Hand-over after the visit to a builder of bag-packing lines. It supplies feed, flour and fertiliser mills, where two people still stack by hand at the end of each line. It wants a four-axis column palletizing robot, complete with gripper, to sell with its lines: 60 a year. It builds the control cabinet itself. Without that, works cost should stay near 14,000 euro, or the mills will keep stacking by hand.

**Bags.** Up to 40 kg, besides the gripper. Paper or woven plastic, 600 x 400 mm, 100 to 160 mm thick, dusty and not airtight.

**Pace.** 350 bags an hour, two shifts a day, 8 million bags in all.

**Pick-up.** A roller table, 500 mm high. Its 50 mm rollers stand at 88 mm pitch, across the bag's length, and their ends are free on one side.

**Pallets.** 1,200 x 1,000 mm, 150 mm high, one on each side at 90 degrees to the table. They stand right against the robot's footing, with the 1,000 mm side pointing away from it. Stacks reach 1,500 mm, pallet included. Bags must land within 10 mm of their place.

**Room.** 3.3 m under the roof beams and 1.5 x 1.5 m of floor for the footing. The floor is concrete and may be drilled. The mills' trucks lift 1,000 kg, and the robot should arrive in one piece.

**Supply.** 380 V three-phase, 5.3 kW; air at 0.6 MPa.

**Tool face.** ISO 9409-1-100-6-M8, so that the line builder can hang on its own grippers later.

**Safety.** A power failure must neither let the arm down nor release the bag. Fitters need a way to hold the arm up while they work under it.

---

**What the pallets ask for**

The footing comes out at 1,350 mm square, so a pallet starts about 680 mm from the turning axis. The far row of bags has its centres at 1,480 mm, 300 mm to each side. The wrist stands some 65 mm beyond the bag's centre, so it must reach √(1,545² + 300²) = 1,574 mm. I give it 540 to 1,640 mm.

The lift works over 1,600 mm. It takes the underside of whatever carries the bag from 98 mm above the floor, below the pallet's deck, to 1,698 mm, clear over a finished stack. The column turns from -180 to +110 degrees, which covers both pallets.

I estimate 36 kg for the gripper, 14 kg for the trolley that carries it and 106 kg for carriage and arm. With the bag, 90 kg hangs at 1.64 m. Together with the arm that tilts the column by about 2.3 kN m. Paths are planned for 3 m/s² at the bag.

**A fixed arm with a trolley between its beams**

An arm that slides through the carriage would stick out about 1,100 mm behind the column at short reach and sweep the aisle. A fixed arm with a trolley between its two beams keeps everything behind the column small.

The beams are 100 x 50 x 5 tubes. With 883 N at 1,400 mm from the root, the pair bends by 883 × 1,400³ / (3 × 210,000 × 3.25 × 10⁶) = 1.2 mm, at 19 MPa. The column is a 250 mm square tube with an 8 mm wall. Its lean adds about 0.5 mm at the wrist when the arm is at the top.

**Taking hold of a bag that leaks air**

Suction cups lose their hold on woven bags, and side jaws squeeze the bag out of shape. The roller table offers a third way: three 12 mm tines at 88 mm pitch go between the rollers, with 13 mm to spare on each side. A presser then clamps the bag from above. Its rubber pad stands 86 to 186 mm over the tines.

Over the stack the fork withdraws by 300 mm, while a fixed stripper plate keeps the bag in place. At a friction of 0.4 the bag resists with 40 × 9.81 × 0.4 = 157 N; a 32 mm cylinder gives 480 N. The fork is welded from tube and plate, and runs on two size 20 rails.

**Lifting with half the weight balanced**

A 32 mm ball screw of 20 mm lead would turn at 2,400 rpm for 0.8 m/s. Over 2.2 m it whirls at about 1,000 rpm. A 12B-1 roller chain has no such limit, and its other end can carry a counterweight inside the column.

Without that weight, bag and arm need 196 × (9.81 + 3) = 2,510 N, a little over the 2,500 N that the drive gives continuously. With 93 kg on the other strand the need falls to 103 × 9.81 + 289 × 3 = 1,880 N. Balancing the whole empty arm would take a 160 mm square bar about 770 mm long. At the bottom of its travel the 450 mm bar has only some 140 mm left beneath it, so the longer one does not fit.

A 2.6 kW servo drives a 21-tooth sprocket through a 20:1 worm box. Four long size 25 blocks, 220 mm apart in height on a carriage plate 330 mm tall, take the arm's moment at about 4.3 kN each, against a rating of roughly 32.7 kN. Shorter blocks, rated at 26 kN and 200 mm apart, would carry 4.7 kN and run only (26/4.7)³ × 50 = 8,500 km; 8 million bags at about 2 m each need 16,000 km.

**Turning 380 kg m²**

The bag, gripper and trolley count for 90 × 1.64² = 242 kg m², the arm for about 100, and the column and the motor's own rotor for some 40. At full reach, 3 m/s² is 1.83 rad/s², or 700 N m. A 1.5 kW servo, a 40:1 planetary reducer and a 17-tooth pinion in a 78-tooth internal ring give 840 N m continuously and 2,000 N m at peak. At that peak the pinion carries 2,000 × 17/78 = 436 N m, and its reducer allows 520. The slewing ring that holds these teeth also carries the column.

**Reach and wrist**

A motor on the trolley with a rack would add moving mass and one more heavy lead. A toothed belt leaves the 750 W servo at the arm's root. At full reach and full slewing speed the belt must hold 90 × 3 + 90 × 1.4² × 1.64 = 560 N; the drive gives 680 N.

The wrist turns on a hollow 81:1 reducer whose bearing allows 686 N m of tilt, against about 200. Bag and gripper have some 5 kg m² about its axis, so 180 degrees a second within 0.5 s takes 5 × 6.3 = 31 N m; the drive gives 75. Air and switch leads pass through its bore by a rotary union, so they do not twist.

**Straight rails on welded steel**

Milling a 2.4 m column and a 1.6 m arm after welding means hiring a large machine for every robot, which the cost aim does not bear. The rails are held true in setting bars instead, and 3 mm of metal-filled epoxy is poured under them. The column is set plumb on three screws over the slewing ring, and its 2 mm gap is filled in the same way. Only small weldments go on the mill: the base for the ring's seat, the gripper frame and the fork.

At 60 a year, nearly all other plates are laser cut S235, with tube and bar sawn to length. Nothing needs a mould or a die. Covers are bent sheet. Drives, rails, ring, chain, cylinders and valves are bought.

**Leads that turn, rise and travel**

The leads stand in one upright row in a rotary drag chain inside the base. They rise through the ring and, but for the slewing motor's two, into a trunking on the column's side. One drag chain follows the lift and another, inside the arm, follows the trolley. Bellows keep dust off the lift rails above the arm. Below it only the blocks' wipers do, which is to be tested in flour; whether the robot will stand in a dust explosion zone must be asked of the line builder. Grease lines lead to nipples on the carriage's side and on the trolley.

**Putting it together and looking after it**

The base comes first, with its chain and ring. The column is set on, bedded and bolted, then the slewing drive goes in. The counterweight is lowered onto a bar through the column, and the lift drive is bolted on top. The carriage is bolted to its blocks, the chain is hung, and its rear end is linked to the weight through a hand hole in the cap. Arm, trolley, gripper, leads and covers follow. For work on the chain or under the arm, a 16 mm pin locks the carriage to one of eight holes in the column.

**Check against the brief**

- 40 kg payload: met by the drive and rail figures above. With the bag at 1.3 g and the presser's 290 N, each tine sees (510 × 255 + 290 × 104) / 3 / 968 = 55 MPa at its heel, where a laser-cut edge of class 125 bears 79 MPa 8 million times.
- 350 bags an hour: two quarter turns of 1.9 s and 3.2 s for the other moves make 7.0 s against 10.3 s allowed; to be tested.
- 8 million bags: missed at the arm's root welds. Their toes are ground, but at an estimated range of 71 MPa even class 100 lasts only 2 × (100/71)³ = 5.6 million; larger knees must bring the range down to 63 MPa. Under a steady 4.3 kN the lift's blocks run (32.7/4.3)³ × 50 = 22,000 km against the 16,000 km needed, but their mean load with starts and slewing has to be worked out, and may be 4.7 kN at most. The rest is to be tested.
- Bags of 100 to 160 mm: met, 86 to 186 mm.
- Roller table: met, 13 mm beside each tine.
- Pallets and 1,500 mm stacks: met, 1,640 mm reach and 1,698 mm under the tines. The supply cable comes out of the base toward one of the pallets, so it turns on the floor plate and leaves the footing at the back.
- Placing within 10 mm: arm and column give 1.7 mm; the rest is to be tested.
- Height: met, 2,992 of 3,300 mm. Footing: met, 1,350 of 1,500 mm square.
- Mass: about 900 kg, added up from the pieces, against 1,000 kg. A 25 mm floor plate would add 186 kg and break the limit, so the plate is 12 mm and anchored. There are no lifting eyes, so the robot travels on a skid, which should stay under 80 kg. The 20 kg left are too few on an estimate: both must be weighed, and the trucks' limit at a load centre of 680 mm asked for.
- Supply: met at 380 V and 0.6 MPa. The motors are rated at 5.25 kW together, but lift, slew and reach at full load and speed take 1,880 × 0.8 + 700 × 1.4 + 560 × 1 = 3.0 kW, or about 4.5 kW with losses.
- Tool face: met, six M8 on a 100 mm circle, a 63 mm recess and an 8 mm pin.
- Power failure: met. All four axes have spring brakes; the lift's holds 16 × 20 / 0.064 = 5,000 N against 103 × 9.81 = 1,010 N. The valves shut all ports without current, and the tines carry the bag.
- Holding the arm for work: met by the locking pin. The loaded arm bends it with 1,920 × 14 / 402 = 67 MPa, and even S235 yields only at 235 MPa.
- Cost: not costed; the pieces have to be priced against the 14,000 euro before release. The half balance, laser-cut plate and poured beds serve it.

Two weaknesses stay open. A run into the slewing stop at full speed bends its post, which is then replaced; the line builder has yet to agree to that, or a damper must take the 370 J. And below 1,000 mm radius only the controller keeps the gripper's long end off the column and base; switches on reach and wrist that stop the drives there must be added.

A third I can't accept, and it leaves safety under the arm missed: nothing catches the arm if the chain breaks, though the chain's 29 kN is 15 times the loaded arm's weight. Before release, a second chain must be added, so that either can hold arm and counterweight alone, and a break in one must be noticed. Still to be worked out are a sprocket for both chains and its pull on the worm box's shaft, anchors that share the load between them, and how a break is noticed. The model has only the one chain.

design.py (build123d, millimetres) builds the pieces and their assembly, and ends with product, the parts list, where each made piece names the folder of its shop programs. Its other words: bodies: what moves as one, the first standing still; joins: how the copies of a body hold; joints: a tree, each at 0 in the pose drawn; stops: copies that meet at the end of a range; couples: gears, screws, belts and cables; cables: drawn only; order: each copy with the way it comes from, and how far; show: about six seconds of the product at work; stands: false if it is held, hung or bolted down; mounted: what a wall, door or bench holds; slings: cloth or cord fast to two bodies; yearly: how many are made in a year; spec: the ratings, loads, sizes and flows of such a product; drives: what moves each axis; tools: tool points with their payload; tolerances: datums, sizes and fits that matter, by piece. Part 1 of 6:

FILE: design.py
"""Four-axis column bag palletizer, 40 kg: slew, lift, reach and wrist, with a sliding fork gripper."""
from functools import cache
from math import acos, atan2, cos, degrees, hypot, pi, radians, sin, tan

from build123d import *


# ---------------------------------------------------------------- standard sizes
PITCH = {3: 0.5, 4: 0.7, 5: 0.8, 6: 1, 8: 1.25, 10: 1.5, 12: 1.75, 16: 2, 24: 2, 25: 1.5}
CLEAR = {3: 3.4, 4: 4.5, 5: 5.5, 6: 6.6, 8: 9, 10: 11, 12: 13.5, 16: 17.5}
CAP_HEAD = {3: 5.5, 4: 7, 5: 8.5, 6: 10, 8: 13, 10: 16, 12: 18, 16: 24}
HEX_KEY = {3: 2.5, 4: 3, 5: 4, 6: 5, 8: 6, 10: 8, 12: 10, 16: 14}
COUNTERBORE = {5: (10, 5.5), 6: (11, 6.5), 8: (15, 8), 10: (18, 10.5), 16: (26, 17)}
HEXAGON = {10: (16, 6.4, 8.4), 12: (18, 7.5, 10.8)}  # across flats, head, nut
WASHER = {5: (5.3, 10, 1), 6: (6.4, 12, 1.6), 8: (8.4, 16, 1.6), 10: (10.5, 20, 2), 12: (13, 24, 2.5)}
KEY_W, KEY_H, KEY_SUNK = 8, 7, 4  # DIN 6885 A, shafts of 22 to 30
KEYWAY_DEPTH = {6: 2.8, 8: 3.3, 12: 3.3}
RUN = 0.05  # running gap inside bought units
RAIL_PITCH = 60
RAIL_25 = dict(w=23, h=22, screw=6, sink=(11, 9), block=(104.6, 48, 40), under=5.5, holes=(50, 35), tap=8)
RAIL_20 = dict(w=20, h=17.5, screw=5, sink=(9.5, 8.5), block=(92, 44, 30), under=4.6, holes=(50, 32), tap=6)
SERVO_130 = dict(side=130, length=210, flange=12, spigot=110, circle=145, screw=8, shaft=22, out=50)
SERVO_110 = dict(side=110, length=205, flange=12, spigot=95, circle=130, screw=8, shaft=19, out=45)
SERVO_80 = dict(side=80, length=130, flange=8, spigot=70, circle=90, screw=6, shaft=19, out=35)
SERVO_60 = dict(side=60, length=120, flange=8, spigot=50, circle=70, screw=5, shaft=14, out=30)
SPIGOT_H, SUN_D = 3, 16
SPIGOT_PLAY, LEAD_IN = 0.03, 0.5  # a spigot is so much under its H7 seat
PLATE_BREAK, SHEET_BREAK, HOLE_BREAK = 0.5, 0.3, 0.4  # chamfers on the cut edges that a hand meets
BUFFER_D, BUFFER_H = 25, 20
LIFT_DAMPER = dict(d=50, length=45, stud=(10, 12))  # takes 220 J in 22 mm; the lift brings 155 J
REACH_DAMPER = dict(d=37, length=33, stud=(6, 10))  # takes 110 J in 16 mm; the reach brings 60 J
# Column and arm are too long for the mill: their rails are held true in setting bars while metal-filled epoxy is poured under them
BED_T, BED_LIPS = 3, (4, 1.5)  # the resin goes in along one edge of the rail, and rises along the other when the bed is full
DAM_W, DAM_T = 3, 4  # self-adhesive closed-cell foam
SETTING_BAR, SETTING_END, SETTING_PLAY, SETTING_FREE, SETTING_JACK_Y = (40, 30), 32, 3, 4, 12
GREASE_PORT, GREASE_UNDER, GREASE_D, GREASE_OUT = (6, 5), 7, 8, (8, 10)  # thread M6, so far under a rail block's top; a fitting's body, and an elbow's two legs
END_WASHER_D, END_WASHER_T = 52, 5
CLINCH_HOLE, CLINCH_D, CLINCH_H = 5.4, 7.9, 2  # self-clinching nut M4
EYE_D, EYE_T, EYE_BARREL, EYE_L = 10, 0.8, 6, 18  # ring cable lug M5
VENT_D, VENT_AT = 3, 25  # in tubes that are welded shut
SWITCH_D, SWITCH_L, SWITCH_NUT = 12, 70, 4  # inductive switch M12 x 1


def grid(x, y, cx=0, cy=0):
    """The four corners at plus and minus x and y about a centre."""
    return [(cx + i * x, cy + j * y) for i in (-1, 1) for j in (-1, 1)]


def ring_of(diameter, count, start=0):
    """Points evenly spaced on a circle."""
    return [(diameter / 2 * cos(radians(start + k * 360 / count)), diameter / 2 * sin(radians(start + k * 360 / count))) for k in range(count)]


SLEW_RANGE = (-180, 110)
LIFT_WORK, LIFT_OVERTRAVEL = (-620, 980), 15  # the controller's limits, and the way on from there to the dampers
REACH_WORK, REACH_OVERTRAVEL = (-560, 540), 10
LIFT_RANGE = (LIFT_WORK[0] - LIFT_OVERTRAVEL, LIFT_WORK[1] + LIFT_OVERTRAVEL)
REACH_RANGE = (REACH_WORK[0] - REACH_OVERTRAVEL, REACH_WORK[1] + REACH_OVERTRAVEL)
WRIST_RANGE = (-180, 180)  # under 1000 mm radius the controller keeps the gripper's long end clear of column and base
FORK_STROKE, PRESSER_STROKE = 300, 100
BASE_TURN, GRIPPER_TURN = -4, -4  # against the arm
PAYLOAD_KG = 40

# ---------------------------------------------------------------- base
FLOOR_W, FLOOR_T = 1350, 12
ANCHOR_AT, ANCHOR_D = 645, 18
ANCHOR_HOLES = [(x, y) for x in (-ANCHOR_AT, 0, ANCHOR_AT) for y in (-ANCHOR_AT, 0, ANCHOR_AT) if x or y]
LEVEL_HOLES = grid(560, ANCHOR_AT) + grid(368, 368)
FOOT_W, FOOT_T = 700, 15
FOOT_WINDOW, FOOT_BRIDGE = 440, 140
FOOT_BOLTS = grid(295, 328) + grid(328, 295)
FOOT_HOLES, FOOT_HOLE_D = grid(330, 330), 16
BOX_W, BOX_H, BOX_T = 570, 230, 10
BOX_HOLE_D, BOX_HOLE_Z = 90, 110
TOP_W, TOP_T = 600, 20
TOP_BORE, TOP_CLAMPS = 380, grid(200, 200)  # the four holes hold the base on the mill
RING_SEAT_D, RING_SEAT_DEPTH = 500, 2  # it centres the inner ring
BOX_Z = FLOOR_T + FOOT_T
TOP_Z = BOX_Z + BOX_H + TOP_T
RING_Z = TOP_Z - RING_SEAT_DEPTH
HATCH_AT, HATCH_OPENING, HATCH_SIZE, HATCH_SCREWS = (115, BOX_H / 2), (260, 160), (300, 190, 3), grid(140, 70)
PLUG_X, PLUG_SIZE, PLUG_FOOT, PLUG_SCREWS = 210, (80, 64, 140), (110, 8), grid(7, 24, -55)
SOCKET_D, SOCKET_FACE, SOCKET_Z = 56, 60, 103  # right behind the wall's hole
AIR_AT, AIR_SCREWS, AIR_OUTLET, AIR_COIL, AIR_HOLE = (-160, 130), [(-50, 34), (25, 34)], (88, 0, 12), (55, 52, 28), 30
BASE_EARTH = (140, -55)
POST_SIZE, POST_R, POST_ANGLE = (20, 40, 115), 318, 55
POST_SHANK, POST_CRANK, POST_PLAY = TOP_Z - FLOOR_T - 2, 16, 0.5
FLAG_W, FLAG_H, FLAG_T, FLAG_EYE, FLAG_OUT = 32, 118, 10, 102, 10
FLAG_R, FLAG_ANGLE = 338, 38

# ---------------------------------------------------------------- slewing ring and drive
RING_D, RING_H, RING_STEP = 602, 70, 10
RACE_D, BALL_D = 502, 25
RING_BOLTS = ring_of(566, 20)
RING_BED_T, RING_JACKS = 2, ring_of(524, 3, 15)
RING_BED, RING_DAM_W, RING_DAM_T, RING_DAM_EYE = (515, 591), 4, 3, 27
POUR_D, POUR_HOLES = 5, ring_of(566, 20, 9)  # one between each two screws, filled flush with the bed's resin
INNER_CIRCLE = 444
INNER_BOLTS = ring_of(INNER_CIRCLE, 20, 9)
NIPPLE_ANGLE = -50
MODULE, RING_TEETH, PINION_TEETH, BACKLASH = 5, 78, 17, 0.2
PINION_Y = MODULE * (RING_TEETH - PINION_TEETH) / 2
PINION_FACE = 60
TABLE_T = 15
TABLE_Z = RING_Z + RING_STEP + RING_H + RING_BED_T
COLUMN_Z = TABLE_Z + TABLE_T
PINION_HOLE = 110
CABLE_SLOT, CABLE_SLOT_AT, LINER_T = (28, 60), (146, -5), 2
ACCESS_D, ACCESS_AT = 30, (-INNER_CIRCLE / 2, 0)  # for a key on the inner ring's screws and grease on its teeth
DOG_BOLTS = RING_BOLTS[15:17]
DOG_L, DOG_W, DOG_T, DOG_OUT = 130, 64, 15, 324
SLEW_BOX = dict(d=120, length=148, flange=(125, 18), spigot=90, neck=30, circle=115, screw=10, shaft=40, out=92, collar=33, key=12, tap=10, servo=SERVO_110)
SLEW_RATIO = 40
ADAPTER_SIZE, ADAPTER_SLOTS = (180, 120, 10), grid(75, 45)

# ---------------------------------------------------------------- rotary drag chain in the base; angles from the base's +x
DRUM_D, DRUM_WALL, DRUM_FREE = 160, 4, 6
ROTARY_W, ROTARY_SIDE, ROTARY_R, ROTARY_SCREW_Z = 120, 6, 75, 47  # 7.5 diameters of its thickest lead
ROTARY_FIXED, ROTARY_LOOP, ROTARY_MOVING = 40, 100, 14  # over the slew's range the loop goes from 51 to 130, and the drum carries 217 to 6 degrees of chain
GLIDE_T, GLIDE_R, GLIDE_SPAN = 2, (112, 264), (25, 165)
GUIDE_WALL_T, GUIDE_WALL_H, GUIDE_WALL_ARC, GUIDE_WALL_ENDS = 3, 125, 100, (48, 15)
GLIDE_Z = BOX_Z + GLIDE_T
ROTARY_Z = GLIDE_Z + ROTARY_W / 2
SLEW_LEADS, LEAD_GAP = (7, 4, 9, 8, 4, 8, 7, 8, 7, 10), 1  # the diameters in its one upright row, from the top
LEAD_Z = [(sum(SLEW_LEADS[k + 1:]) - sum(SLEW_LEADS[:k]) + LEAD_GAP * (len(SLEW_LEADS) - 1 - 2 * k)) / 2 for k in range(len(SLEW_LEADS))]
LEAD_CLAMP, LEAD_CLAMP_AT, LEAD_CLAMP_ANGLE = (104, 14), 35, -8
OUTLET_X, OUTLET_SIZE = 232, (20, 96, 8)

# ---------------------------------------------------------------- column
COLUMN_W, COLUMN_WALL, COLUMN_R, COLUMN_L, COLUMN_Y = 250, 8, 16, 2378, -40
FACE_Y, SIDE_X = COLUMN_Y - COLUMN_W / 2, COLUMN_W / 2
GUSSET_T, GUSSET_L, GUSSET_H, GUSSET_TOP, GUSSET_Y = 8, 80, 72, 22, -141
RIB_L, RIB_H, RIB_CUT, RIB_X, GLAND_AT = 150, 143, 35, 100, (55, 63)
LIFT_RAIL_X, LIFT_RAIL_FOOT, LIFT_RAIL_L, RAIL_END = 93, 8, 2260, 20
SPARE_X, SPARE_FIRST, SPARE_PITCH, SPARE_COUNT = 42, 46, 80, 29
CAP_W, CAP_FRONT, CAP_BACK, CAP_T, HEAD_T = 320, -222, 90, 10, 6
HEAD_Z = COLUMN_Z + COLUMN_L
CAP_Z = HEAD_Z + HEAD_T
CAP_BOLT_X, CAP_BOLT_Y = 146, (-209, 62)
CAP_BOLTS = [(s * CAP_BOLT_X, y) for s in (-1, 1) for y in CAP_BOLT_Y]
HEAD_SCREWS = [(s * CAP_BOLT_X, sum(CAP_BOLT_Y) / 2) for s in (-1, 1)]
LIMIT_TAB, LIMIT_Y, LIMIT_Z, LIMIT_EYE, LIMIT_TAIL = (36, 64, 5), -137, 2430, (16, 45), 26
LIMIT_SLOT, LIMIT_TRIP = 12, LIFT_WORK[1] + 7  # the flag comes to the switch's rim half way from the controller's limit to the damper
MOUNT_PAD, MOUNT_AT = 20, (-115, 2678)
TRUNK_W, TRUNK_D, TRUNK_T, TRUNK_Y, TRUNK_Z = 60, 36.5, 1.5, -5, 425
TRUNK_LOWER, TRUNK_UPPER = 1265, 1000  # two lengths that meet where the cables leave
TRUNK_NOTCH, TRUNK_SCREW_Y, TRUNK_END = (56, 22), 14, 85
trunk_screws = lambda length: [TRUNK_END, length / 2, length - TRUNK_END]
TRUNK_SCREWS = trunk_screws(TRUNK_LOWER) + [TRUNK_LOWER + z for z in trunk_screws(TRUNK_UPPER)]
COLUMN_EARTHS = (480, 1640)  # under the trunking
SERVICE_D, SERVICE_Z = 22, 2115  # a 20 mm bar through the column holds the counterweight while the chain is off
HAND_HOLE, HAND_HOLE_AT, HAND_COVER, HAND_SCREWS = (130, 96), (-50, 27), (164, 110, 2), grid(74, 35)  # in the cap, over the chain's link to the raised counterweight
LOCK_Y, LOCK_LIFTS, LOCK_PIN, LOCK_HOLE = -95, range(-600, 801, 200), 16, 16.5  # the arm is pinned to the column's far side for work on it or under it
LOCK_THREAD, LOCK_STROKE = (24, 35), 20

# ---------------------------------------------------------------- lift drive
WORM_SIZE, WORM_CENTRES, WORM_FOOT, WORM_HUB, WORM_FLANGE = (112, 172, 205), 75, 86, 120, 120  # NMRV 075
WORM_X, WORM_Y, WORM_BORE, WORM_RATIO = 80, -116, 28, 20
WORM_FEET, WORM_SOLE = grid(45, 60), 10
WORM_POCKET, WORM_BOLT_ROOM = 19, (32, 36, 34)
KEEPER_T, KEEPER_W, KEEPER_R, KEEPER_L, KEEPER_SCREWS = 4, 64, (49, 75), 38, ring_of(115, 8, 22.5)[::7]
WORM_Z = CAP_Z + CAP_T + WORM_FOOT
CHAIN_PITCH, SPROCKET_TEETH, ROLLER_D = 19.05, 21, 12.07  # ISO 606 12B-1
CHAIN_INSIDE, CHAIN_PLATE, CHAIN_PIN, CHAIN_LINKS = 11.68, (16, 15, 1.8), (5.72, 22.5), (70, 10, 43)  # links in front, on the sprocket and behind
SPROCKET_D, SPROCKET_W, SPROCKET_HUB, SPROCKET_L = 136, 11, 60, 70
SPROCKET_TEETH_AT = WORM_X - WORM_HUB / 2 - SPROCKET_W / 2
SPROCKET_R = CHAIN_PITCH / 2 / sin(pi / SPROCKET_TEETH)
CHAIN_FRONT, CHAIN_BACK = WORM_Y - round(SPROCKET_R), WORM_Y + round(SPROCKET_R)
CHAIN_LEAVES = SPROCKET_R * cos(pi * CHAIN_LINKS[1] / SPROCKET_TEETH)
CHAIN_SLOT = (32, 26)
SHAFT_L, SHAFT_COLLAR, SHAFT_CHAMFER, SHAFT_THREAD = WORM_HUB + SPROCKET_L - 1, (38, 5), 1, (10, 23)
WHEEL_KEY, SPROCKET_KEY = (10, 100), (122, 63)  # from the collar, long; the sprocket has two
CHAIN_BOLT_L, CHAIN_EYE, CHAIN_EYE_AT = 70, (15, 16, 26), 18
WEIGHT_W, WEIGHT_L, WEIGHT_SCREWS, WEIGHT_THREAD = 160, 450, grid(60, 25), 30
SHOE_T, SHOE_PLAY, SHOE_LEAD_IN = 15, 4, 1.5  # the play clears the narrowest tube of EN 10219
FINGER_L, FINGER_T, FINGER_SLIT, FINGER_ROOT, FINGER_ANGLE = 55, 5, 8, 25, 3.8  # the tip runs 0.5 off the bore, between the rows of screws
SHOE_SLEEVE = (8.4, 12, SHOE_T)
WEIGHT_TOP = CAP_Z + LIFT_RANGE[0] - 145
STOP_SIZE, STOP_Y, STOP_SCREWS = (50, 80, 60), COLUMN_Y, (30, 65)  # on the column's far side
STOP_LUG_T, STOP_LUG_NOSE, STOP_LUG_H, STOP_LUG_SCREWS = 25, 40, 184, (-80, -40, 0, 40, 80)
BELLOWS_W, BELLOWS_FRONT, BELLOWS_BACK, BELLOWS_FOLD, BELLOWS_T = 260, -208, -168, 14, 1.5
BELLOWS_OPEN, BELLOWS_SHUT, BELLOWS_SHUT_PITCH = 37, 9, 12
BELLOWS_SCREWS = [(x, -215) for x in (-100, 0, 100)]
DRAG_W, DRAG_T, DRAG_WALL, DRAG_LINK, DRAG_TAB, DRAG_SCREW = 42, 22, 1.5, 30, 22, (10, 12)
LIFT_DRAG_Y, LIFT_DRAG_R, LIFT_DRAG_Z, LIFT_DRAG_FIXED, LIFT_DRAG_MOVING = -81, 65, 905, 778, 425

# ---------------------------------------------------------------- carriage and arm
CARRIAGE_W, CARRIAGE_H, CARRIAGE_T, CARRIAGE_Z, LIFT_BLOCK_Z = 290, 330, 20, 1375, 110
BLOCK_SEAT_W, BLOCK_SEAT_DEPTH, BLOCK_SINK = 63, 3, (11, 8)
BLOCK_SEATS = [s * (LIFT_RAIL_X + (BLOCK_SEAT_W - RAIL_25["block"][1]) / 2 - room) for s, room in ((-1, 0), (1, 2))]  # one has the blocks' shoulder
LIFT_RAIL_Y = FACE_Y - BED_T
CARRIAGE_Y = LIFT_RAIL_Y - RAIL_25["block"][2] + BLOCK_SEAT_DEPTH
CARRIAGE_TOP = CARRIAGE_Z + CARRIAGE_H / 2
LIFT_BLOCKS = grid(LIFT_RAIL_X, LIFT_BLOCK_Z)
LIFT_BLOCK_SCREWS = [p for x, y in LIFT_BLOCKS for p in grid(RAIL_25["holes"][1] / 2, RAIL_25["holes"][0] / 2, x, y)]
ANCHOR_SIZE, ANCHOR_Z, ANCHOR_SCREW_X = (110, 35, 40), 95, 30
LIMIT_FLAG, LIMIT_FLAG_SCREWS = (15, 40, 20), [(0, -10), (0, 10)]  # behind the carriage's edge
LIMIT_FLAG_AT = ((CARRIAGE_W - LIMIT_FLAG[0]) / 2, LIMIT_Z + LIMIT_EYE[1] - SWITCH_D / 2 - LIMIT_TRIP - LIMIT_FLAG[1] / 2 - CARRIAGE_Z)
LIFT_GREASE_Y, LIFT_GREASE_Z = -199, (-50, 50, -20, 20)  # one nipple a block, on the stop lug
ROOT_T = 15
ROOT_INNER_BOLTS = [(x, y) for x in (-55, 55) for y in (-80, 110)]
ROOT_BOLTS = ROOT_INNER_BOLTS + [(x, 7) for x in (-115, 115)]  # one right over each beam, so that both its walls carry
ROOT_PINS, DOWEL_D = [(-55, 60), (55, 60)], 12
ROOT_Y = CARRIAGE_Y - CARRIAGE_T
BEAM_W, BEAM_H, BEAM_WALL, BEAM_R, BEAM_L, BEAM_X, BEAM_Z = 50, 100, 5, 8, 1632, 121, 1266
ARM_EARTH_Y = -300
BEAM_Y, BEAM_TOP, ARM_W, GAP_X = ROOT_Y - ROOT_T, BEAM_Z + BEAM_H, 2 * BEAM_X + BEAM_W, BEAM_X - BEAM_W / 2
KNEE_L, KNEE_H, KNEE_TOP, KNEE_LAP = 52, 130, 36, 50
NOSE_T, NOSE_H = 8, 114
NOSE_Y = BEAM_Y - BEAM_L - NOSE_T
COVER_T, COVER_R, COVER_Z, COVER_H = 1.5, 2, BEAM_Z, 250
COVER_PLAY = 0.5  # a side, so that the coated cover slides over the coated frame
COVER_INSIDE, COVER_L = ARM_W + 2 * COVER_PLAY, ROOT_Y - NOSE_Y + COVER_T
SLOPE_L, SLOPE_FOOT, FLAP_FOOT = 103, 1407, 1356
COVER_SCREW_Z, COVER_SCREW_TOP, COVER_SCREW_PITCH = 1294, 1479, 271
COVER_SCREW_Y = [ROOT_Y - ROOT_T / 2 - COVER_SCREW_PITCH * k for k in range(7)]
NOSE_SCREWS = [(x, 1367) for x in (-110, 0, 110)]
LEDGE_SIZE = (240, 12, 4)
TAB_Y, TAB_Z, TAB_H, TAB_T, TAB_END = -264, 1398, 55, 6, 240
TAB_SCREWS = grid(11, 13, TAB_END - 22, TAB_H / 2)
BRACKET_T, BRACKET_LAP = 5, 45
CROSS_H, CROSS_T, CROSS_Z, DAMPER_Z = 70, 12, 1276, 1311
ARM_RAIL_X, ARM_RAIL_Y, ARM_RAIL_L, ARM_RAIL_END = 118, -405, 1370, 25
ARM_RAIL_Z = BEAM_TOP + BED_T

# ---------------------------------------------------------------- reach drive
BELT_X, BELT_W, BELT_BACK, BELT_PITCH, PULLEY_TEETH = -118, 30, 2.2, 8, 25  # HTD 8M
GROOVE_R, TOOTH_R, TOOTH_SUNK, BELT_SQUEEZE = 2.6, 2.4, 1, 0.2
PULLEY_D, PULLEY_RIM, PULLEY_W = 62.3, 72, 40
DRIVE_Y, IDLER_Y = -344, -1788
REACH_BOX = dict(d=80, length=92, flange=(90, 12), spigot=80, neck=SPIGOT_H, circle=100, screw=6, shaft=20, out=50, collar=12, key=6, tap=6, servo=SERVO_80)
REACH_RATIO = 10
DRIVE_PLATE_W, DRIVE_PLATE_FOOT, DRIVE_PLATE_T, DRIVE_PLATE_DROP = 92, 68, 10, 170  # the narrow foot slides clear of the welds of knee and tie
DRIVE_DROP, DRIVE_SLOT, DRIVER_HOLE = 128, 8, 12
DRIVE_SCREWS = grid(15, 28, 0, -DRIVE_DROP)
BACKING_SIZE, PLUG_WELD_D, PLUG_WELDS = (70, 80, 15), 14, (-14, 14)
JACK_X, JACK_Z, JACK_L, JACK_EAR, JACK_EAR_FOOT = -88, 1354, 30, (-94, -74, 1364), 1334  # the ear stands free of the beam and its weld
IDLER_PLATE_W, IDLER_PLATE_T, IDLER_PLATE_DROP, IDLER_PLATE_FOOT = 36, 10, 144, (-68, -14)
BEARING_SIZE, BEARING_SPLIT = (15, 32, 9), (20.4, 20.5)  # 6002-2RS
AXLE_FLANGE, BEARING_SUNK = (30, 5), 4  # the flange reaches into the pulley, in front of the first bearing
AXLE_COLLAR, AXLE_SEAT, AXLE_TIP, AXLE_PILOT, AXLE_STUD = 20, PULLEY_W + 0.3, 4, 8, 27
AXLE_SOCKET, AXLE_SOCKET_PILOT = (6, 8), (6.2, 11)  # for a key, while the nut is tightened to 40 N m: 18 kN, against the 14 kN that keep the flange seated
AXLE_THREAD, AXLE_RELIEF, AXLE_CHAMFER = 12, (9.4, 3.15), 1.3
AXLE_D = BEARING_SIZE[0] + 0.01  # k6
BEARING_SPACER = (BEARING_SIZE[0] + 0.2, AXLE_COLLAR, PULLEY_W - 2 * BEARING_SIZE[2] - BEARING_SUNK)
CLIP_D, CLIP_T, CLIP_GROOVE = 12, 1.3, 1.5  # DIN 6799
CLAMP_SIZE, CLAMP_SCREWS, CLAMP_Y = (46, 128, 12), [(x, y) for x in (-19, 19) for y in (-55, 0, 55)], 2
TRAY_X, TRAY_W, TRAY_H, TRAY_T, TRAY_END = 65, 50, 18, 2, 10
ARM_DRAG_R, ARM_DRAG_Y, ARM_DRAG_FIXED = 60, -1465, 490  # 7.5 diameters of its thickest lead

# ---------------------------------------------------------------- trolley and wrist
WRIST_Y = -1100
DECK_SIZE, DECK_WINDOW, DECK_WINDOW_X = (282, 202, 12), (122, 72), -31
DECK_Z = ARM_RAIL_Z + RAIL_20["block"][2]
DECK_TOP = DECK_Z + DECK_SIZE[2]
PULLEY_Z = DECK_TOP + BELT_BACK + PULLEY_D / 2
ARM_BLOCKS = grid(ARM_RAIL_X, 55)
ARM_BLOCK_SCREWS = [p for x, y in ARM_BLOCKS for p in grid(RAIL_20["holes"][1] / 2, RAIL_20["holes"][0] / 2, x, y)]
CRADLE_SIZE, CRADLE_Z = (180, 190, 12), 1250
CRADLE_TOP = CRADLE_Z + CRADLE_SIZE[2]
CHEEK_X, CHEEK_W, CHEEK_T, CHEEK_H, CHEEK_SCREW_X = -20, 110, 15, DECK_Z - CRADLE_TOP, (-42, 0, 42)  # beside the drag chain's tray
CHEEK_SCREWS = [(CHEEK_X + x, s * (CRADLE_SIZE[1] - CHEEK_T) / 2) for x in CHEEK_SCREW_X for s in (-1, 1)]
TABLE_SIDE, TABLE_FLANGE, TABLE_BODY, TABLE_SPIGOT, TABLE_SCREWS = 150, 10, (146, 60), 85, grid(62, 62)
WRIST_MOTOR_X, WRIST_MOTOR_Z, WRIST_RATIO = -58, 105, 81
NECK_D, NECK_L, NECK_BORE, NECK_SCREWS = 70, 25, 30, ring_of(48, 6, 30)
UNION_D, UNION_H, UNION_EAR, UNION_SCREWS, UNION_STEM, UNION_SET_Z = 50, 95, (16, 76, 4), [(0, -32), (0, 32)], NECK_BORE - 0.1, -17
UNION_INLETS, UNION_OUTLETS, UNION_LEADS = grid(11, 11), sorted(ring_of(17, 4, 20)), sorted(ring_of(23, 4, 65))
FLANGE_D, FLANGE_RIM, FLANGE_SEAT = 125, 12, (63, 6)  # ISO 9409-1-100-6-M8, with its H7 recess
FLANGE_HUB, FLANGE_T, FLANGE_RECESS = (90, 78), 18, 2
PILOT_D, PILOT_BORE, PILOT_L = 56, 44, (5, 5.8)  # the centring ring, in the gripper's plate and in the flange
FLANGE_SCREWS, FLANGE_PIN = ring_of(100, 6), (0, -50)
FLANGE_Z = CRADLE_TOP - NECK_L + FLANGE_RECESS - FLANGE_T
HORN_X, HORN_W, HORN_T, HORN_FOOT, HORN_Y = 40, 40, 4, 36, -78
HORN_SCREWS = [(HORN_X - 22, HORN_Y + y) for y in (9, 31)]
VALVE_AT, VALVE_BASE, VALVE_SCREWS, VALVE_TOP = (-20, 69), (64, 64, 18), [(-21, -26), (-21, 26)], 50
VALVE_PORTS, VALVE_COILS, VALVE_INLET, VALVE_SWITCH = grid(9, 10), grid(42, 10), (22, 26, 32), (20, -26, 48)
BOARD_PLUGS = {"J1": (-1.25, -35), "J2": (-27, 33), "J3": (-10, 33), "J4": (10, 33), "J5": (27, 33), "J6": (-33, -22), "J7": (33, -22)}
BOARD_SIZE, BOARD_POST, BOARD_HOLES = (90, 84, 1.6), 8, grid(41, 38)
CASE_SIZE, CASE_AT, CASE_WALL, CASE_NOTCH, CASE_FOOT = (100, 120, 80), (89, 39), 3, 12, 5  # the board's sealed box
CASE_ROOM, CASE_BAY, CASE_SCREWS, LID_SCREWS, LID_T = 90, 48, grid(44, 54), grid(31, 52.5), 3
SEAL_W, SEAL_T, SEAL_GROOVE = 1.6, 2, 1.4
MAIN_GLAND, MAIN_LEAD = dict(thread=16, across=19, length=16), [(0, 0, 7)]
SMALL_GLAND, SMALL_GLAND_AT = dict(thread=20, across=24, length=18), (-17, 39)
SMALL_LEADS = [(x, y, 4 if k == 0 else 3) for k, (x, y) in enumerate(ring_of(10, 6))]
NIPPLE_BLOCK, NIPPLE_BLOCK_AT, NIPPLE_X, NIPPLE_SCREWS = (48, 20, 14), (-45, 1360), 8, [(-19, 0), (19, 0)]  # on each cheek, reached from below between the beams

# ---------------------------------------------------------------- gripper, from the wrist's axis and the flange's face
PLATE_L, PLATE_T, FRAME_W, FRAME_L, FRAME_BACK = 320, 6, 290, 670, -110
FRAME_TUBE, FRAME_WALL, TUBE_R = 25, 3, 4
FRAME_Y, FRAME_Z = (FRAME_W - FRAME_TUBE) / 2, -PLATE_T - FRAME_TUBE
FORK_RAIL_X, FORK_RAIL_L = -20, 580
RAIL_PAD_T, RAIL_PAD_SHOULDER, RAIL_PAD_STOCK = 6, 3, 10  # welded on as flat bar, and milled in the frame
FORK_RAIL_Z = FRAME_Z - RAIL_PAD_T
LEG_TUBE, LEG_WALL, BAR_H, PLUG_T = 30, 2, 40, 2
POST_WALL, BAR_WALL, THICK_TUBE_R = 5, 5, 6  # the fork's posts and bottom bar
LEG_HEAD, LEG_HEAD_X, LEG_HEAD_SCREWS = (74, 220, 8), 163, grid(28, 101)  # the stripper is bolted on, so that the frame goes under the mill
LEG_X, LEG_Y, LEG_L = 155, 75, 444
LEG_Z = -PLATE_T - LEG_HEAD[2] - LEG_L
STRIPPER_H, STRIPPER_T, STRIPPER_HOLE, STRIPPER_HOLE_AT = 87, 5, 30, (45, 45)
FORK_X, FORK_POST_L, FORK_BAR_L = 505, 324, 305
RUNNER_L, RUNNER_W, RUNNER_T, RUNNER_STOCK, RUNNER_X = 230, 48, 8, 10, 440
RUNNER_Z = FORK_RAIL_Z - RAIL_20["block"][2] - RUNNER_T
FORK_BLOCKS = (375 - RUNNER_X, FORK_X - RUNNER_X)
RUNNER_SCREWS = [p for x in FORK_BLOCKS for p in grid(RAIL_20["holes"][0] / 2, RAIL_20["holes"][1] / 2, x)]
FORK_BAR_Z = RUNNER_Z - FORK_POST_L - BAR_H
WEB_L, WEB_T, WEB_HOLES = 110, 4, [(36, 36, 32), (18, 76, 18)]
TINE_L, TINE_H, TINE_RISE, TINE_HEEL, TINE_BEND, TINE_T, TINE_PITCH, TINE_TAPER = 340, 22, 64, 30, 12, 12, 88, (55, 14)
ARCH_H, ARCH_T, ARCH_CROWN = 32, 4, 4
LUG_Y, LUG_T, LUG_H, LUG_LIP = 27, 6, 38, 8
ROD_Z, ROD_BLOCK = -55, 20
ROD_SHIM = (8, 14, 1)  # DIN 988; 0.5 to 1.5 thick, chosen to fill the gap on each side once the fork is on its blocks
ROD_BLOCK_L = 2 * (LUG_Y - ROD_SHIM[2])
RAM_SIDE, RAM_BODY, RAM_BORE, RAM_ROD, RAM_BOSS, RAM_OUT, RAM_THREAD, RAM_SCREWS = 45, 94, 32, 12, (30, 18), 26, 22, grid(16.25, 16.25)  # ISO 15552
RAM_X, MOUNT_W, MOUNT_T, MOUNT_DROP = 113, 58, 6, 26
FLOAT_L = FORK_X - ROD_BLOCK / 2 - RAM_X - RAM_OUT - FORK_STROKE
PRESSER_X, PRESSER_Z, PRESSER_BODY, PRESSER_BORE = 95, -216, (93, 46, 135), 25
GUIDE_X, GUIDE_D, GUIDE_OUT, GUIDE_FOOT = 32, 16, 131, (91, 40, 12)
PRESSER_SCREWS, PAD_SCREWS, PAD_SIZE, PAD_X = grid(30, 30, 0, 65), [(-16, 0), (16, 0)], (92, 80, 6), -9
RUBBER_T, RUBBER_HOLE = 30, 14  # behind the stripper plate; it clamps bags of 90 to 180 mm
HANGER_T, HANGER_BACK, HANGER_NECK, HANGER_SHOULDER, HANGER_FOOT, HANGER_SLOT = 6, 8, 60, -81, -206, 80
BLEED_SIZE, BLEED_AT, BLEED_EAR, BLEED_SCREWS = (40, 56, 54), (-64, 66), (14, 78, 4), [(0, -33), (0, 33)]  # the hand vent valve under the plate's far side
BLEED_WAYS, BLEED_IN, BLEED_OUT, BLEED_FITTING = (-21, -7, 7, 21), -15, -42, 8


def rail_holes(length, end):
    return [end + RAIL_PITCH * k for k in range(int((length - 2 * end) // RAIL_PITCH) + 1)]


def facing(origin, normal, x_dir=None):
    """A place whose z points along normal."""
    return Plane(origin, x_dir=x_dir, z_dir=normal).location


X, Y, Z, MX, MY, MZ = (1, 0, 0), (0, 1, 0), (0, 0, 1), (-1, 0, 0), (0, -1, 0), (0, 0, -1)
ON_END = (Align.CENTER, Align.CENTER, Align.MIN)
FLIP = Rot(180, 0, 0)


# ================================================================ features
def cut_circles(points, diameter):
    with Locations(*points):
        Circle(diameter / 2, mode=Mode.SUBTRACT)


def bores(places, diameter, depth):
    """Flat-bottomed holes that go in against each place's z."""
    with Locations(*places):
        Cylinder(diameter / 2, depth, align=(Align.CENTER, Align.CENTER, Align.MAX), mode=Mode.SUBTRACT)


def blind_taps(places, d, depth):
    """Blind threads, with the tap drill three pitches deeper."""
    bores(places, d, depth)
    bores(places, round(d - PITCH[d], 1), depth + 3 * PITCH[d])


def seats(places, diameter, thickness):
    """Reamed or bored holes, with a lead-in."""
    bores(places, diameter, thickness)
    with Locations(*places):
        Cone(diameter / 2, diameter / 2 + LEAD_IN, LEAD_IN, align=(Align.CENTER, Align.CENTER, Align.MAX), mode=Mode.SUBTRACT)


def open_bores(places, diameter, thickness):
    """Holes that lie open to the hand, deburred with a countersink."""
    bores(places, diameter, thickness)
    with Locations(*places):
        Cone(diameter / 2, diameter / 2 + HOLE_BREAK, HOLE_BREAK, align=(Align.CENTER, Align.CENTER, Align.MAX), mode=Mode.SUBTRACT)


def counterbores(places, d, thickness):
    bores(places, CLEAR[d], thickness)
    bores(places, *COUNTERBORE[d])


def break_rim(plate, underside=False):
    """Chamfers a plate's outline on its top face, and on its underside if that lies open too."""
    faces = plate.faces().sort_by(Axis.Z)
    chamfer([edge for face in [faces[-1]] + [faces[0]] * underside for edge in face.outer_wire().edges()], PLATE_BREAK)


def break_skin(cover):
    """Chamfers the cut edges round the outside of a bent cover."""
    bends = [face for face in cover.faces().filter_by(GeomType.CYLINDER) if abs(face.radius - COVER_BEND) < 0.01]
    folds = [edge for face in bends for edge in face.edges().filter_by(GeomType.LINE)]
    skin = [face for face in cover.faces() if any(edge in folds for edge in face.edges())]
    chamfer([edge for face in skin for edge in face.outer_wire().edges() if edge not in folds], SHEET_BREAK)


def rounds(steps, at=Location(), mode=Mode.ADD):
    """A body of revolution from (diameter, from z, to z) steps."""
    for d, z0, z1 in steps:
        with Locations(at * Pos(0, 0, z0)):
            Cylinder(d / 2, z1 - z0, align=ON_END, mode=mode)


def room_for(steps, at=Location()):
    rounds([(d + 2 * RUN, z0 - RUN, z1 + RUN) for d, z0, z1 in steps], at, Mode.SUBTRACT)


def block(size, at=(0, 0, 0), mode=Mode.ADD):
    with Locations(at):
        Box(*size, align=ON_END, mode=mode)


def outline(*points):
    area = sum(a[0] * b[1] - a[1] * b[0] for a, b in zip(points, points[1:] + points[:1]))
    Polygon(*(points if area > 0 else points[::-1]), align=None)


def on_top(points, z):
    return [Pos(x, y, z) for x, y in points]


def beneath(points, z=0):
    return [Pos(x, y, z) * FLIP for x, y in points]


def tube_section(w, h, wall, r, plane=Plane.XY):
    with BuildSketch(plane) as section:
        RectangleRounded(w, h, r)
        RectangleRounded(w - 2 * wall, h - 2 * wall, r - wall, mode=Mode.SUBTRACT)
    return section.sketch


def bent_section(points, t, r):
    """The section of a bent sheet from the corners of its middle line."""
    with BuildSketch() as section:
        with BuildLine():
            FilletPolyline(*points, radius=r + t / 2)
            offset(amount=t / 2, kind=Kind.INTERSECTION, side=Side.BOTH)
        make_face()
        for end, near in ((points[0], points[1]), (points[-1], points[-2])):
            with Locations(Pos(*end) * Rot(0, 0, degrees(atan2(end[1] - near[1], end[0] - near[0])))):
                Rectangle(t, 1.2 * t, align=(Align.MIN, Align.CENTER), mode=Mode.SUBTRACT)
    return section.sketch


def gear_section(teeth, root, tip, thickness, start=0):
    """Involute teeth of 20 degrees between two radii; thickness is a tooth's on the pitch circle."""
    pitch = MODULE * teeth / 2
    base = pitch * cos(radians(20))
    involute = lambda r: tan(acos(base / r)) - acos(base / r)
    half = lambda r: thickness / 2 / pitch + involute(pitch) - involute(max(r, base))
    polar = lambda r, a: (r * cos(a), r * sin(a))
    low, step = max(root, base), 2 * pi / teeth
    radii = [low + (tip - low) * f for f in (0, 0.1, 0.3, 0.6, 1)]
    edges = []
    for k in range(teeth):
        a = radians(start) + k * step
        for s in (-1, 1):
            edges.append(Edge.make_spline([Vector(polar(r, a + s * half(r))) for r in radii]))
            if low > root:
                edges.append(Edge.make_line(polar(root, a + s * half(low)), polar(low, a + s * half(low))))
        edges.append(Edge.make_three_point_arc(polar(tip, a - half(tip)), polar(tip, a), polar(tip, a + half(tip))))
        edges.append(Edge.make_three_point_arc(polar(root, a + half(low)), polar(root, a + step / 2), polar(root, a + step - half(low))))
    face = Face(Wire.combine(edges)[0])
    return face if face.normal_at().Z > 0 else -face


def arc_band(r, t, start, end, centre=(0, 0)):
    """A strip along an arc, from one angle counter-clockwise to another."""
    at = lambda radius, angle: Vector(centre) + Vector(radius, 0).rotate(Axis.Z, angle)
    arcs = [Edge.make_three_point_arc(at(radius, start), at(radius, (start + end) / 2), at(radius, end)) for radius in (r + t / 2, r - t / 2)]
    face = Face(Wire.combine(arcs + [Edge.make_line(at(r - t / 2, angle), at(r + t / 2, angle)) for angle in (start, end)])[0])
    return face if face.normal_at().Z > 0 else -face


def sleeve(inner, outer, length):
    with BuildPart() as p:
        Cylinder(outer / 2, length, align=ON_END)
        rounds([(inner, 0, length)], mode=Mode.SUBTRACT)
    return p.part


def hexagon(across, height, z=0, mode=Mode.ADD):
    section = Face(Wire.make_polygon([(x, y, z) for x, y in ring_of(across / cos(radians(30)), 6)]))
    extrude(section, amount=height, dir=Z, mode=mode)


# ================================================================ base
def make_floor_plate():
    with BuildPart() as p:
        with BuildSketch():
            RectangleRounded(FLOOR_W, FLOOR_W, 6)
            cut_circles(FOOT_BOLTS, 10)
        extrude(amount=FLOOR_T)
        break_rim(p)
        open_bores(on_top(ANCHOR_HOLES, FLOOR_T), ANCHOR_D, FLOOR_T)
        open_bores(on_top(LEVEL_HOLES, FLOOR_T), 12, FLOOR_T)
    return p.part


def cut_post_slot():
    with Locations(Rot(0, 0, POST_ANGLE) * Pos(POST_R, -POST_CRANK)):
        Rectangle(POST_SIZE[0] + 2 * POST_PLAY, POST_SIZE[1] + 2 * POST_PLAY, mode=Mode.SUBTRACT)


def make_base_foot():
    with BuildPart() as p:
        with BuildSketch():
            RectangleRounded(FOOT_W, FOOT_W, 8)
            with GridLocations(0, (FOOT_WINDOW + FOOT_BRIDGE) / 2, 1, 2):
                RectangleRounded(FOOT_WINDOW, (FOOT_WINDOW - FOOT_BRIDGE) / 2, 20, mode=Mode.SUBTRACT)
            cut_circles(FOOT_BOLTS, CLEAR[10])
            cut_circles([(PLUG_X + x, y) for x, y in PLUG_SCREWS] + [BASE_EARTH], 5)
            cut_post_slot()
        extrude(amount=FOOT_T)
        break_rim(p)
        open_bores(on_top(FOOT_HOLES, FOOT_T), FOOT_HOLE_D, FOOT_T)
    return p.part


def wall_outline():
    """Each of the four walls butts on the next."""
    with Locations((-BOX_W / 2, 0)):
        Rectangle(BOX_W - BOX_T, BOX_H, align=Align.MIN)


def break_wall(wall):
    """Chamfers a wall's edge at the box's corner, and both edges of its widest opening."""
    faces = wall.faces().sort_by(Axis.Z)
    openings = [edge for face in (faces[0], faces[-1]) for edge in face.inner_wires().sort_by(SortBy.LENGTH)[-1].edges()]
    chamfer(openings + [faces[-1].edges().sort_by(Axis.X)[0]], PLATE_BREAK)


def make_base_wall():
    with BuildPart() as p:
        with BuildSketch():
            wall_outline()
            cut_circles([(0, BOX_HOLE_Z)], BOX_HOLE_D)
        extrude(amount=BOX_T)
        break_wall(p)
    return p.part


def make_service_wall():
    """Carries the air unit, and has a hatch to the leads and the connector's back"""
    with BuildPart() as p:
        with BuildSketch():
            wall_outline()
            with Locations(HATCH_AT):
                RectangleRounded(*HATCH_OPENING, 30, mode=Mode.SUBTRACT)
                cut_circles(HATCH_SCREWS, 6)
            with Locations(AIR_AT):
                cut_circles(AIR_SCREWS, 6)
                cut_circles([AIR_OUTLET[:2]], AIR_HOLE)
        extrude(amount=BOX_T)
        break_wall(p)
    return p.part


def make_base_hatch():
    with BuildPart() as p:
        with BuildSketch():
            RectangleRounded(*HATCH_SIZE[:2], 10)
            cut_circles(HATCH_SCREWS, CLEAR[6])
        extrude(amount=HATCH_SIZE[2])
    return p.part


def make_base_top():
    """The slewing bearing's seat is milled in the welded base."""
    with BuildPart() as p:
        with BuildSketch():
            RectangleRounded(TOP_W, TOP_W, 5)
            cut_circles([(0, 0)], TOP_BORE)
            cut_circles(INNER_BOLTS, 16)
            cut_circles(TOP_CLAMPS, 9)
            cut_post_slot()
        extrude(amount=TOP_T)
        break_rim(p, underside=True)
        bores([Pos(0, 0, TOP_T)], RING_SEAT_D, RING_SEAT_DEPTH)
    return p.part


POST_BUFFERS = [facing((s * POST_SIZE[1] / 2, FLAG_EYE, POST_SIZE[0] / 2), (s, 0, 0)) for s in (-1, 1)]


def make_stop_post():
    """Drops through slots in the base's top and foot, onto its shoulder at y = 0. It bears the drive's peak torque, 6.3 kN, behind its buffers.
    A run into it at full speed, 370 J, bends it by 20 mm at 18 kN, and it is then drawn out and replaced."""
    t, half, h = POST_SIZE[0], POST_SIZE[1] / 2, POST_SIZE[2]
    with BuildPart() as p:
        with BuildSketch():
            outline((half, 0), (half, h), (-half, h), (-half, 36), (-half - POST_CRANK, 12), (-half - POST_CRANK, 8 - POST_SHANK), (4 - half - POST_CRANK, -POST_SHANK),
                    (half - POST_CRANK - 4, -POST_SHANK), (half - POST_CRANK, 8 - POST_SHANK), (half - POST_CRANK, 0))
        extrude(amount=t)
        break_rim(p, underside=True)
        blind_taps(POST_BUFFERS, 6, 9)
    return p.part


def make_switch_post():
    with BuildPart() as p:
        with BuildSketch():
            Rectangle(FLAG_W, FLAG_H, align=(Align.CENTER, Align.MIN))
            cut_circles([(0, FLAG_EYE)], SWITCH_D + 0.5)
        extrude(amount=FLAG_T)
    return p.part


def make_base_connector():
    """The socket looks toward +x; the plug's coupling nut comes to lie in the wall's hole."""
    (length, t), w = PLUG_FOOT, PLUG_SIZE[1]
    with BuildPart() as p:
        block(PLUG_SIZE)
        block((length, w, t), ((PLUG_SIZE[0] - length) / 2, 0, 0))
        rounds([(SOCKET_D, 0, SOCKET_FACE)], facing((0, 0, SOCKET_Z), X))
        bores(on_top(PLUG_SCREWS, t), CLEAR[5], t)
    return p.part


def make_air_unit():
    """On its wall plate, z = 0; the air flows toward +x."""
    x, _, z = AIR_COIL
    along, upright = facing((0, 0, z), X), lambda at: facing((at, 0, z), Y)
    with BuildPart() as p:
        block((140, 84, 3))
        block((140, 40, 48))
        rounds([(14, -86, AIR_OUTLET[0] + 7)], along)
        rounds([(14, AIR_OUTLET[2], z)], Pos(*AIR_OUTLET[:2]))
        rounds([(28, 48, 66)], Pos(-50, 0))  # lock-out knob
        rounds([(36, -90, 0), (28, 0, 65)], upright(-8))  # filter bowl and regulator knob
        rounds([(36, 48, 62)], Pos(-8, 0))  # gauge with pressure switch
        rounds([(22, 0, AIR_COIL[1]), (16, -55, 0)], upright(x))  # coil and silencer of the dump valve
        bores(on_top(AIR_SCREWS, 3), CLEAR[6], 3)
    return p.part


def make_air_grommet():
    """In the service wall, from its outer face, z = 0"""
    with BuildPart() as p:
        rounds([(AIR_HOLE + 4, 0, 2), (AIR_HOLE + 0.4, -BOX_T - 2, 0)])
        rounds([(AIR_HOLE - 3, -BOX_T - 2, 2)], mode=Mode.SUBTRACT)
    return p.part


def make_connector_grommet():
    w, h, t = OUTLET_SIZE
    with BuildPart() as p:
        with BuildSketch():
            RectangleRounded(w, h, 6)
            RectangleRounded(max(SLEW_LEADS) + 2, h - 8, 3, mode=Mode.SUBTRACT)
        extrude(amount=t)
    return p.part

def make_earth_lug():
    """Its barrel points along x."""
    with BuildPart() as p:
        rounds([(EYE_D, 0, EYE_T)])
        block((EYE_L, EYE_BARREL - 1, EYE_T), (EYE_L / 2, 0, 0))
        rounds([(EYE_BARREL, EYE_L - 10, EYE_L)], facing((0, 0, EYE_BARREL / 2 + 0.2), X))
        rounds([(5.3, 0, EYE_T)], mode=Mode.SUBTRACT)
    return p.part


# ================================================================ rotary drag chain
ROTARY_INNER = (DRUM_D + DRAG_T) / 2
ROTARY_OUTER = ROTARY_INNER + 2 * ROTARY_R
GUIDE_WALL_R = ROTARY_OUTER + DRAG_T / 2
DRUM_Z = GLIDE_Z + DRUM_FREE
ROTARY_TAB_ANGLE = ROTARY_MOVING - degrees(2 * DRAG_SCREW[1] / DRUM_D)
ROTARY_SCREWS = [(-ROTARY_SCREW_Z, 0), (ROTARY_SCREW_Z, 0)]
# The seats of the chain's two end brackets and of the two lead clamps, in the base's frame: on the guide wall, then on the drum.
WALL_SEATS = [Rot(0, 0, ROTARY_FIXED) * facing((GUIDE_WALL_R, -along, ROTARY_Z), MX, Z) for along in (DRAG_SCREW[1], LEAD_CLAMP_AT)]
DRUM_SEATS = [Rot(0, 0, angle) * facing((DRUM_D / 2, 0, ROTARY_Z), X, Z) for angle in (ROTARY_TAB_ANGLE, LEAD_CLAMP_ANGLE)]


def seat_screws(seats, rise=0):
    return [seat * place for seat in seats for place in on_top(ROTARY_SCREWS, rise)]


def make_glide_floor():
    """Bare stainless, welded onto the foot: the chain stands on its edge and glides on it, round the drum and wherever its loop goes."""
    hub, rim = GLIDE_R
    sector = arc_band((rim + hub / 2) / 2, rim - hub / 2, *GLIDE_SPAN)
    with BuildPart() as p:
        with BuildSketch() as s:
            Circle(hub)
            add(sector)
            fillet([v for v in s.vertices() if v.Y > 1], 8)
        extrude(amount=GLIDE_T)
    return p.part


def make_guide_wall():
    """Holds the chain's outer strand. Its straight end, which carries bracket and clamp, lies on z = 0; its lower edge is y = 0."""
    t, (near, far), arc = GUIDE_WALL_T, GUIDE_WALL_ENDS, radians(GUIDE_WALL_ARC)
    knee = (GUIDE_WALL_R + t / 2) * tan(arc / 2)
    section = Plane.XZ * bent_section([(-near, t / 2), (knee, t / 2), (knee + (knee + far) * cos(arc), t / 2 + (knee + far) * sin(arc))], t, GUIDE_WALL_R)
    with BuildPart() as p:
        extrude(section, amount=GUIDE_WALL_H, dir=MY)
        bores(on_top([(-along, z - ROTARY_W / 2) for along in (DRAG_SCREW[1], LEAD_CLAMP_AT) for z, _ in ROTARY_SCREWS], t), 4, t)
    return p.part


def make_slew_drum():
    """Welded under the turntable's middle; the chain's inner strand winds onto it. Slewed to -180 degrees, its screws face the base's hatch."""
    blank = sleeve(DRUM_D - 2 * DRUM_WALL, DRUM_D, TABLE_Z - DRUM_Z)
    with BuildPart() as p:
        add(blank)
        bores([Pos(0, 0, -DRUM_Z) * place for place in seat_screws(DRUM_SEATS)], 4, 2 * DRUM_WALL)
    return p.part


def make_rotary_chain():
    """About the slewing axis, at its middle height. Its links bend both ways; they are drawn as one piece"""
    middle = Vector(ROTARY_INNER + ROTARY_R, 0).rotate(Axis.Z, ROTARY_LOOP)
    strands = [(ROTARY_OUTER, ROTARY_FIXED, ROTARY_LOOP, Vector()), (ROTARY_R, ROTARY_LOOP, ROTARY_LOOP + 180, middle), (ROTARY_INNER, ROTARY_MOVING, ROTARY_LOOP, Vector())]

    def band(t):
        faces = [arc_band(r, t, start, end, centre) for r, start, end, centre in strands]
        with BuildSketch() as s:
            add(faces)
        return s.sketch

    outer, inner = band(DRAG_T), band(DRAG_T - 2 * DRAG_WALL)
    tab = arc_band((DRUM_D + DRAG_WALL) / 2, DRAG_WALL, ROTARY_MOVING - degrees(2 * DRAG_TAB / DRUM_D), ROTARY_MOVING)
    links = [Pos(centre) * Rot(0, 0, start + (end - start) * (k + 0.5) / count) * Pos(r, 0)
             for r, start, end, centre in strands for count in [round(radians(end - start) * r / DRAG_LINK)] for k in range(count)]
    with BuildPart() as p:
        extrude(outer, amount=ROTARY_W / 2, both=True)
        extrude(inner, amount=ROTARY_W / 2 - ROTARY_SIDE, both=True, mode=Mode.SUBTRACT)
        with Locations(*links):  # windows between the crossbars
            Box(DRAG_T + 6, 0.45 * DRAG_LINK, ROTARY_W - 3 * ROTARY_SIDE, mode=Mode.SUBTRACT)
        extrude(tab, amount=ROTARY_W / 2, both=True)  # end brackets
        with Locations(Rot(0, 0, ROTARY_FIXED) * Pos(GUIDE_WALL_R, 0)):
            Box(DRAG_WALL, DRAG_TAB, ROTARY_W, align=(Align.MAX, Align.MAX, Align.CENTER))
        bores([Pos(0, 0, -ROTARY_Z) * place for place in seat_screws([WALL_SEATS[0], DRUM_SEATS[0]], DRAG_WALL)], CLEAR[4], 2 * DRAG_WALL)
    return p.part


def make_lead_clamp():
    """Its seat is z = 0. Its two halves and their rubber lining, which grips each lead, are drawn as one piece"""
    length, w = LEAD_CLAMP
    with BuildPart() as p:
        block((length, w, DRAG_T))
        for x, lead in zip(LEAD_Z, SLEW_LEADS):
            bores([facing((x, w / 2, DRAG_T / 2), Y)], lead, w)
        bores(on_top(ROTARY_SCREWS, DRAG_T), CLEAR[4], DRAG_T)
    return p.part


# ================================================================ slewing ring and drive
def make_inner_ring():
    """With its balls drawn as one bead"""
    pitch = MODULE * RING_TEETH / 2
    gaps = gear_section(RING_TEETH, pitch - 0.8 * MODULE, pitch + 1.25 * MODULE, pi * MODULE / 2 + BACKLASH, 90 - BASE_TURN)
    with BuildPart() as p:
        Cylinder((RING_SEAT_D - SPIGOT_PLAY) / 2, RING_H, align=ON_END)
        chamfer(p.edges().filter_by(GeomType.CIRCLE), LEAD_IN)
        with Locations((0, 0, (RING_H + RING_STEP) / 2)):
            Torus(RACE_D / 2, BALL_D / 2)
        extrude(gaps, amount=RING_H, dir=Z, mode=Mode.SUBTRACT)
        counterbores(on_top(INNER_BOLTS, RING_H), 16, RING_H)
    return p.part


def make_outer_ring():
    with BuildPart() as p:
        Cylinder(RING_D / 2, RING_H, align=ON_END)
        chamfer(p.edges().filter_by(GeomType.CIRCLE), 1.5)
        rounds([(RACE_D + 2, 0, RING_H)], mode=Mode.SUBTRACT)
        with Locations((0, 0, (RING_H - RING_STEP) / 2)):
            Torus(RACE_D / 2, BALL_D / 2 + RUN, mode=Mode.SUBTRACT)
        bores(on_top(RING_BOLTS, RING_H), 16, 32)
        nipple = Rot(0, 0, NIPPLE_ANGLE) * facing((RING_D / 2, 0, RING_H / 2), X)  # sunk, to pass the stop post
        bores([nipple], 18, 11)
        rounds([(11, -11, -7), (6.5, -7, -0.5)], nipple)
    return p.part


def make_ring_seal():
    with BuildPart() as p:
        Cylinder(RACE_D / 2 + 8, 5, align=ON_END)
        rounds([(RACE_D - 3.6, 0, 5)], mode=Mode.SUBTRACT)
    return p.part


def make_ring_bed():
    """The welded column is too tall for the mill. It is set plumb on three screws, over two foam dams, and its own screws are entered; epoxy is then injected
    at each hole of the turntable in turn, until it rises in the next. The screws are tightened when it has cured"""
    with BuildPart() as p:
        with BuildSketch():
            Circle(RING_BED[1] / 2)
            cut_circles([(0, 0)], RING_BED[0])
            cut_circles(RING_BOLTS, RING_DAM_EYE)
            cut_circles(RING_JACKS, 8)
        extrude(amount=RING_BED_T)
        with Locations(*on_top(POUR_HOLES, RING_BED_T)):
            Cylinder(POUR_D / 2, TABLE_T, align=ON_END)
    return p.part


def make_inner_dam():
    """Keeps the resin out of the ball gap."""
    return sleeve(RING_BED[0] - 2 * RING_DAM_W, RING_BED[0], RING_DAM_T)


def make_outer_dam():
    """Its eyes keep the resin out of the ring's threads."""
    with BuildPart() as p:
        with BuildSketch():
            Circle(RING_BED[1] / 2 + RING_DAM_W)
            cut_circles([(0, 0)], RING_BED[1])
            with Locations(*RING_BOLTS):
                Circle(RING_DAM_EYE / 2)
            cut_circles(RING_BOLTS, CLEAR[16])
        extrude(amount=RING_DAM_T)
    return p.part


SLOT_SIZE = [side + 2 * LINER_T for side in CABLE_SLOT]


def make_turntable():
    with BuildPart() as p:
        with BuildSketch():
            Circle(RING_D / 2)
            cut_circles(RING_BOLTS, CLEAR[16])
            cut_circles(RING_JACKS, 8)
            cut_circles(POUR_HOLES, POUR_D)
            with Locations((0, PINION_Y)):
                RectangleRounded(PINION_HOLE, PINION_HOLE, 10, mode=Mode.SUBTRACT)
            cut_circles([(x, y + PINION_Y) for x, y in ADAPTER_SLOTS], 10)
            with Locations(CABLE_SLOT_AT):
                RectangleRounded(*SLOT_SIZE, 8 + LINER_T, mode=Mode.SUBTRACT)
            cut_circles([ACCESS_AT], ACCESS_D)
        extrude(amount=TABLE_T)
        break_rim(p, underside=True)
    return p.part


def make_slot_grommet():
    """Lines the turntable's cable slot from its top face, z = 0; the lip leaves the column's weld free."""
    w, length = SLOT_SIZE
    with BuildPart() as p:
        with BuildSketch():
            RectangleRounded(w + 0.4, length + 0.4, 8.2 + LINER_T)
        extrude(amount=-TABLE_T - 2)
        with BuildSketch():
            with Locations((1.5, 0)):
                RectangleRounded(w + 4, length + 6, 10)
        extrude(amount=LINER_T)
        with BuildSketch():
            RectangleRounded(*CABLE_SLOT, 8)
        extrude(amount=2 * TABLE_T, both=True, mode=Mode.SUBTRACT)
    return p.part


def make_access_plug():
    with BuildPart() as p:
        rounds([(ACCESS_D + 6, 0, 2), (ACCESS_D + 0.6, -10, 0)])
        rounds([(ACCESS_D - 5, -10, 0)], mode=Mode.SUBTRACT)
    return p.part


DOG_AT = tuple((a + b) / 2 for a, b in zip(*DOG_BOLTS))
DOG_SPAN = hypot(*(a - b for a, b in zip(*DOG_BOLTS)))


def make_slew_dog():
    """Its outer edge, an arc about the slewing axis, passes 4 mm from the home switch; its ends meet the stop post's buffers outside the range."""
    with BuildPart() as p:
        with BuildSketch() as s:
            with Locations((0, DOG_OUT - DOG_W / 2 + 1 - hypot(*DOG_AT))):
                Rectangle(DOG_L, DOG_W + 2)
            with Locations((0, -hypot(*DOG_AT))):
                Circle(DOG_OUT, mode=Mode.INTERSECT)
            fillet(s.vertices(), 4)
            cut_circles([(-DOG_SPAN / 2, 0), (DOG_SPAN / 2, 0)], CLEAR[16])
        extrude(amount=DOG_T)
    return p.part


def make_slew_adapter():
    """Its slots set the pinion's backlash."""
    with BuildPart() as p:
        with BuildSketch():
            RectangleRounded(*ADAPTER_SIZE[:2], 8)
            cut_circles(ring_of(SLEW_BOX["circle"], 4, 45), CLEAR[SLEW_BOX["screw"]])
            with Locations(*ADAPTER_SLOTS):
                SlotCenterToCenter(3, CLEAR[10], rotation=90, mode=Mode.SUBTRACT)
        extrude(amount=ADAPTER_SIZE[2])
        seats([Pos(0, 0, ADAPTER_SIZE[2])], SLEW_BOX["spigot"], ADAPTER_SIZE[2])
    return p.part
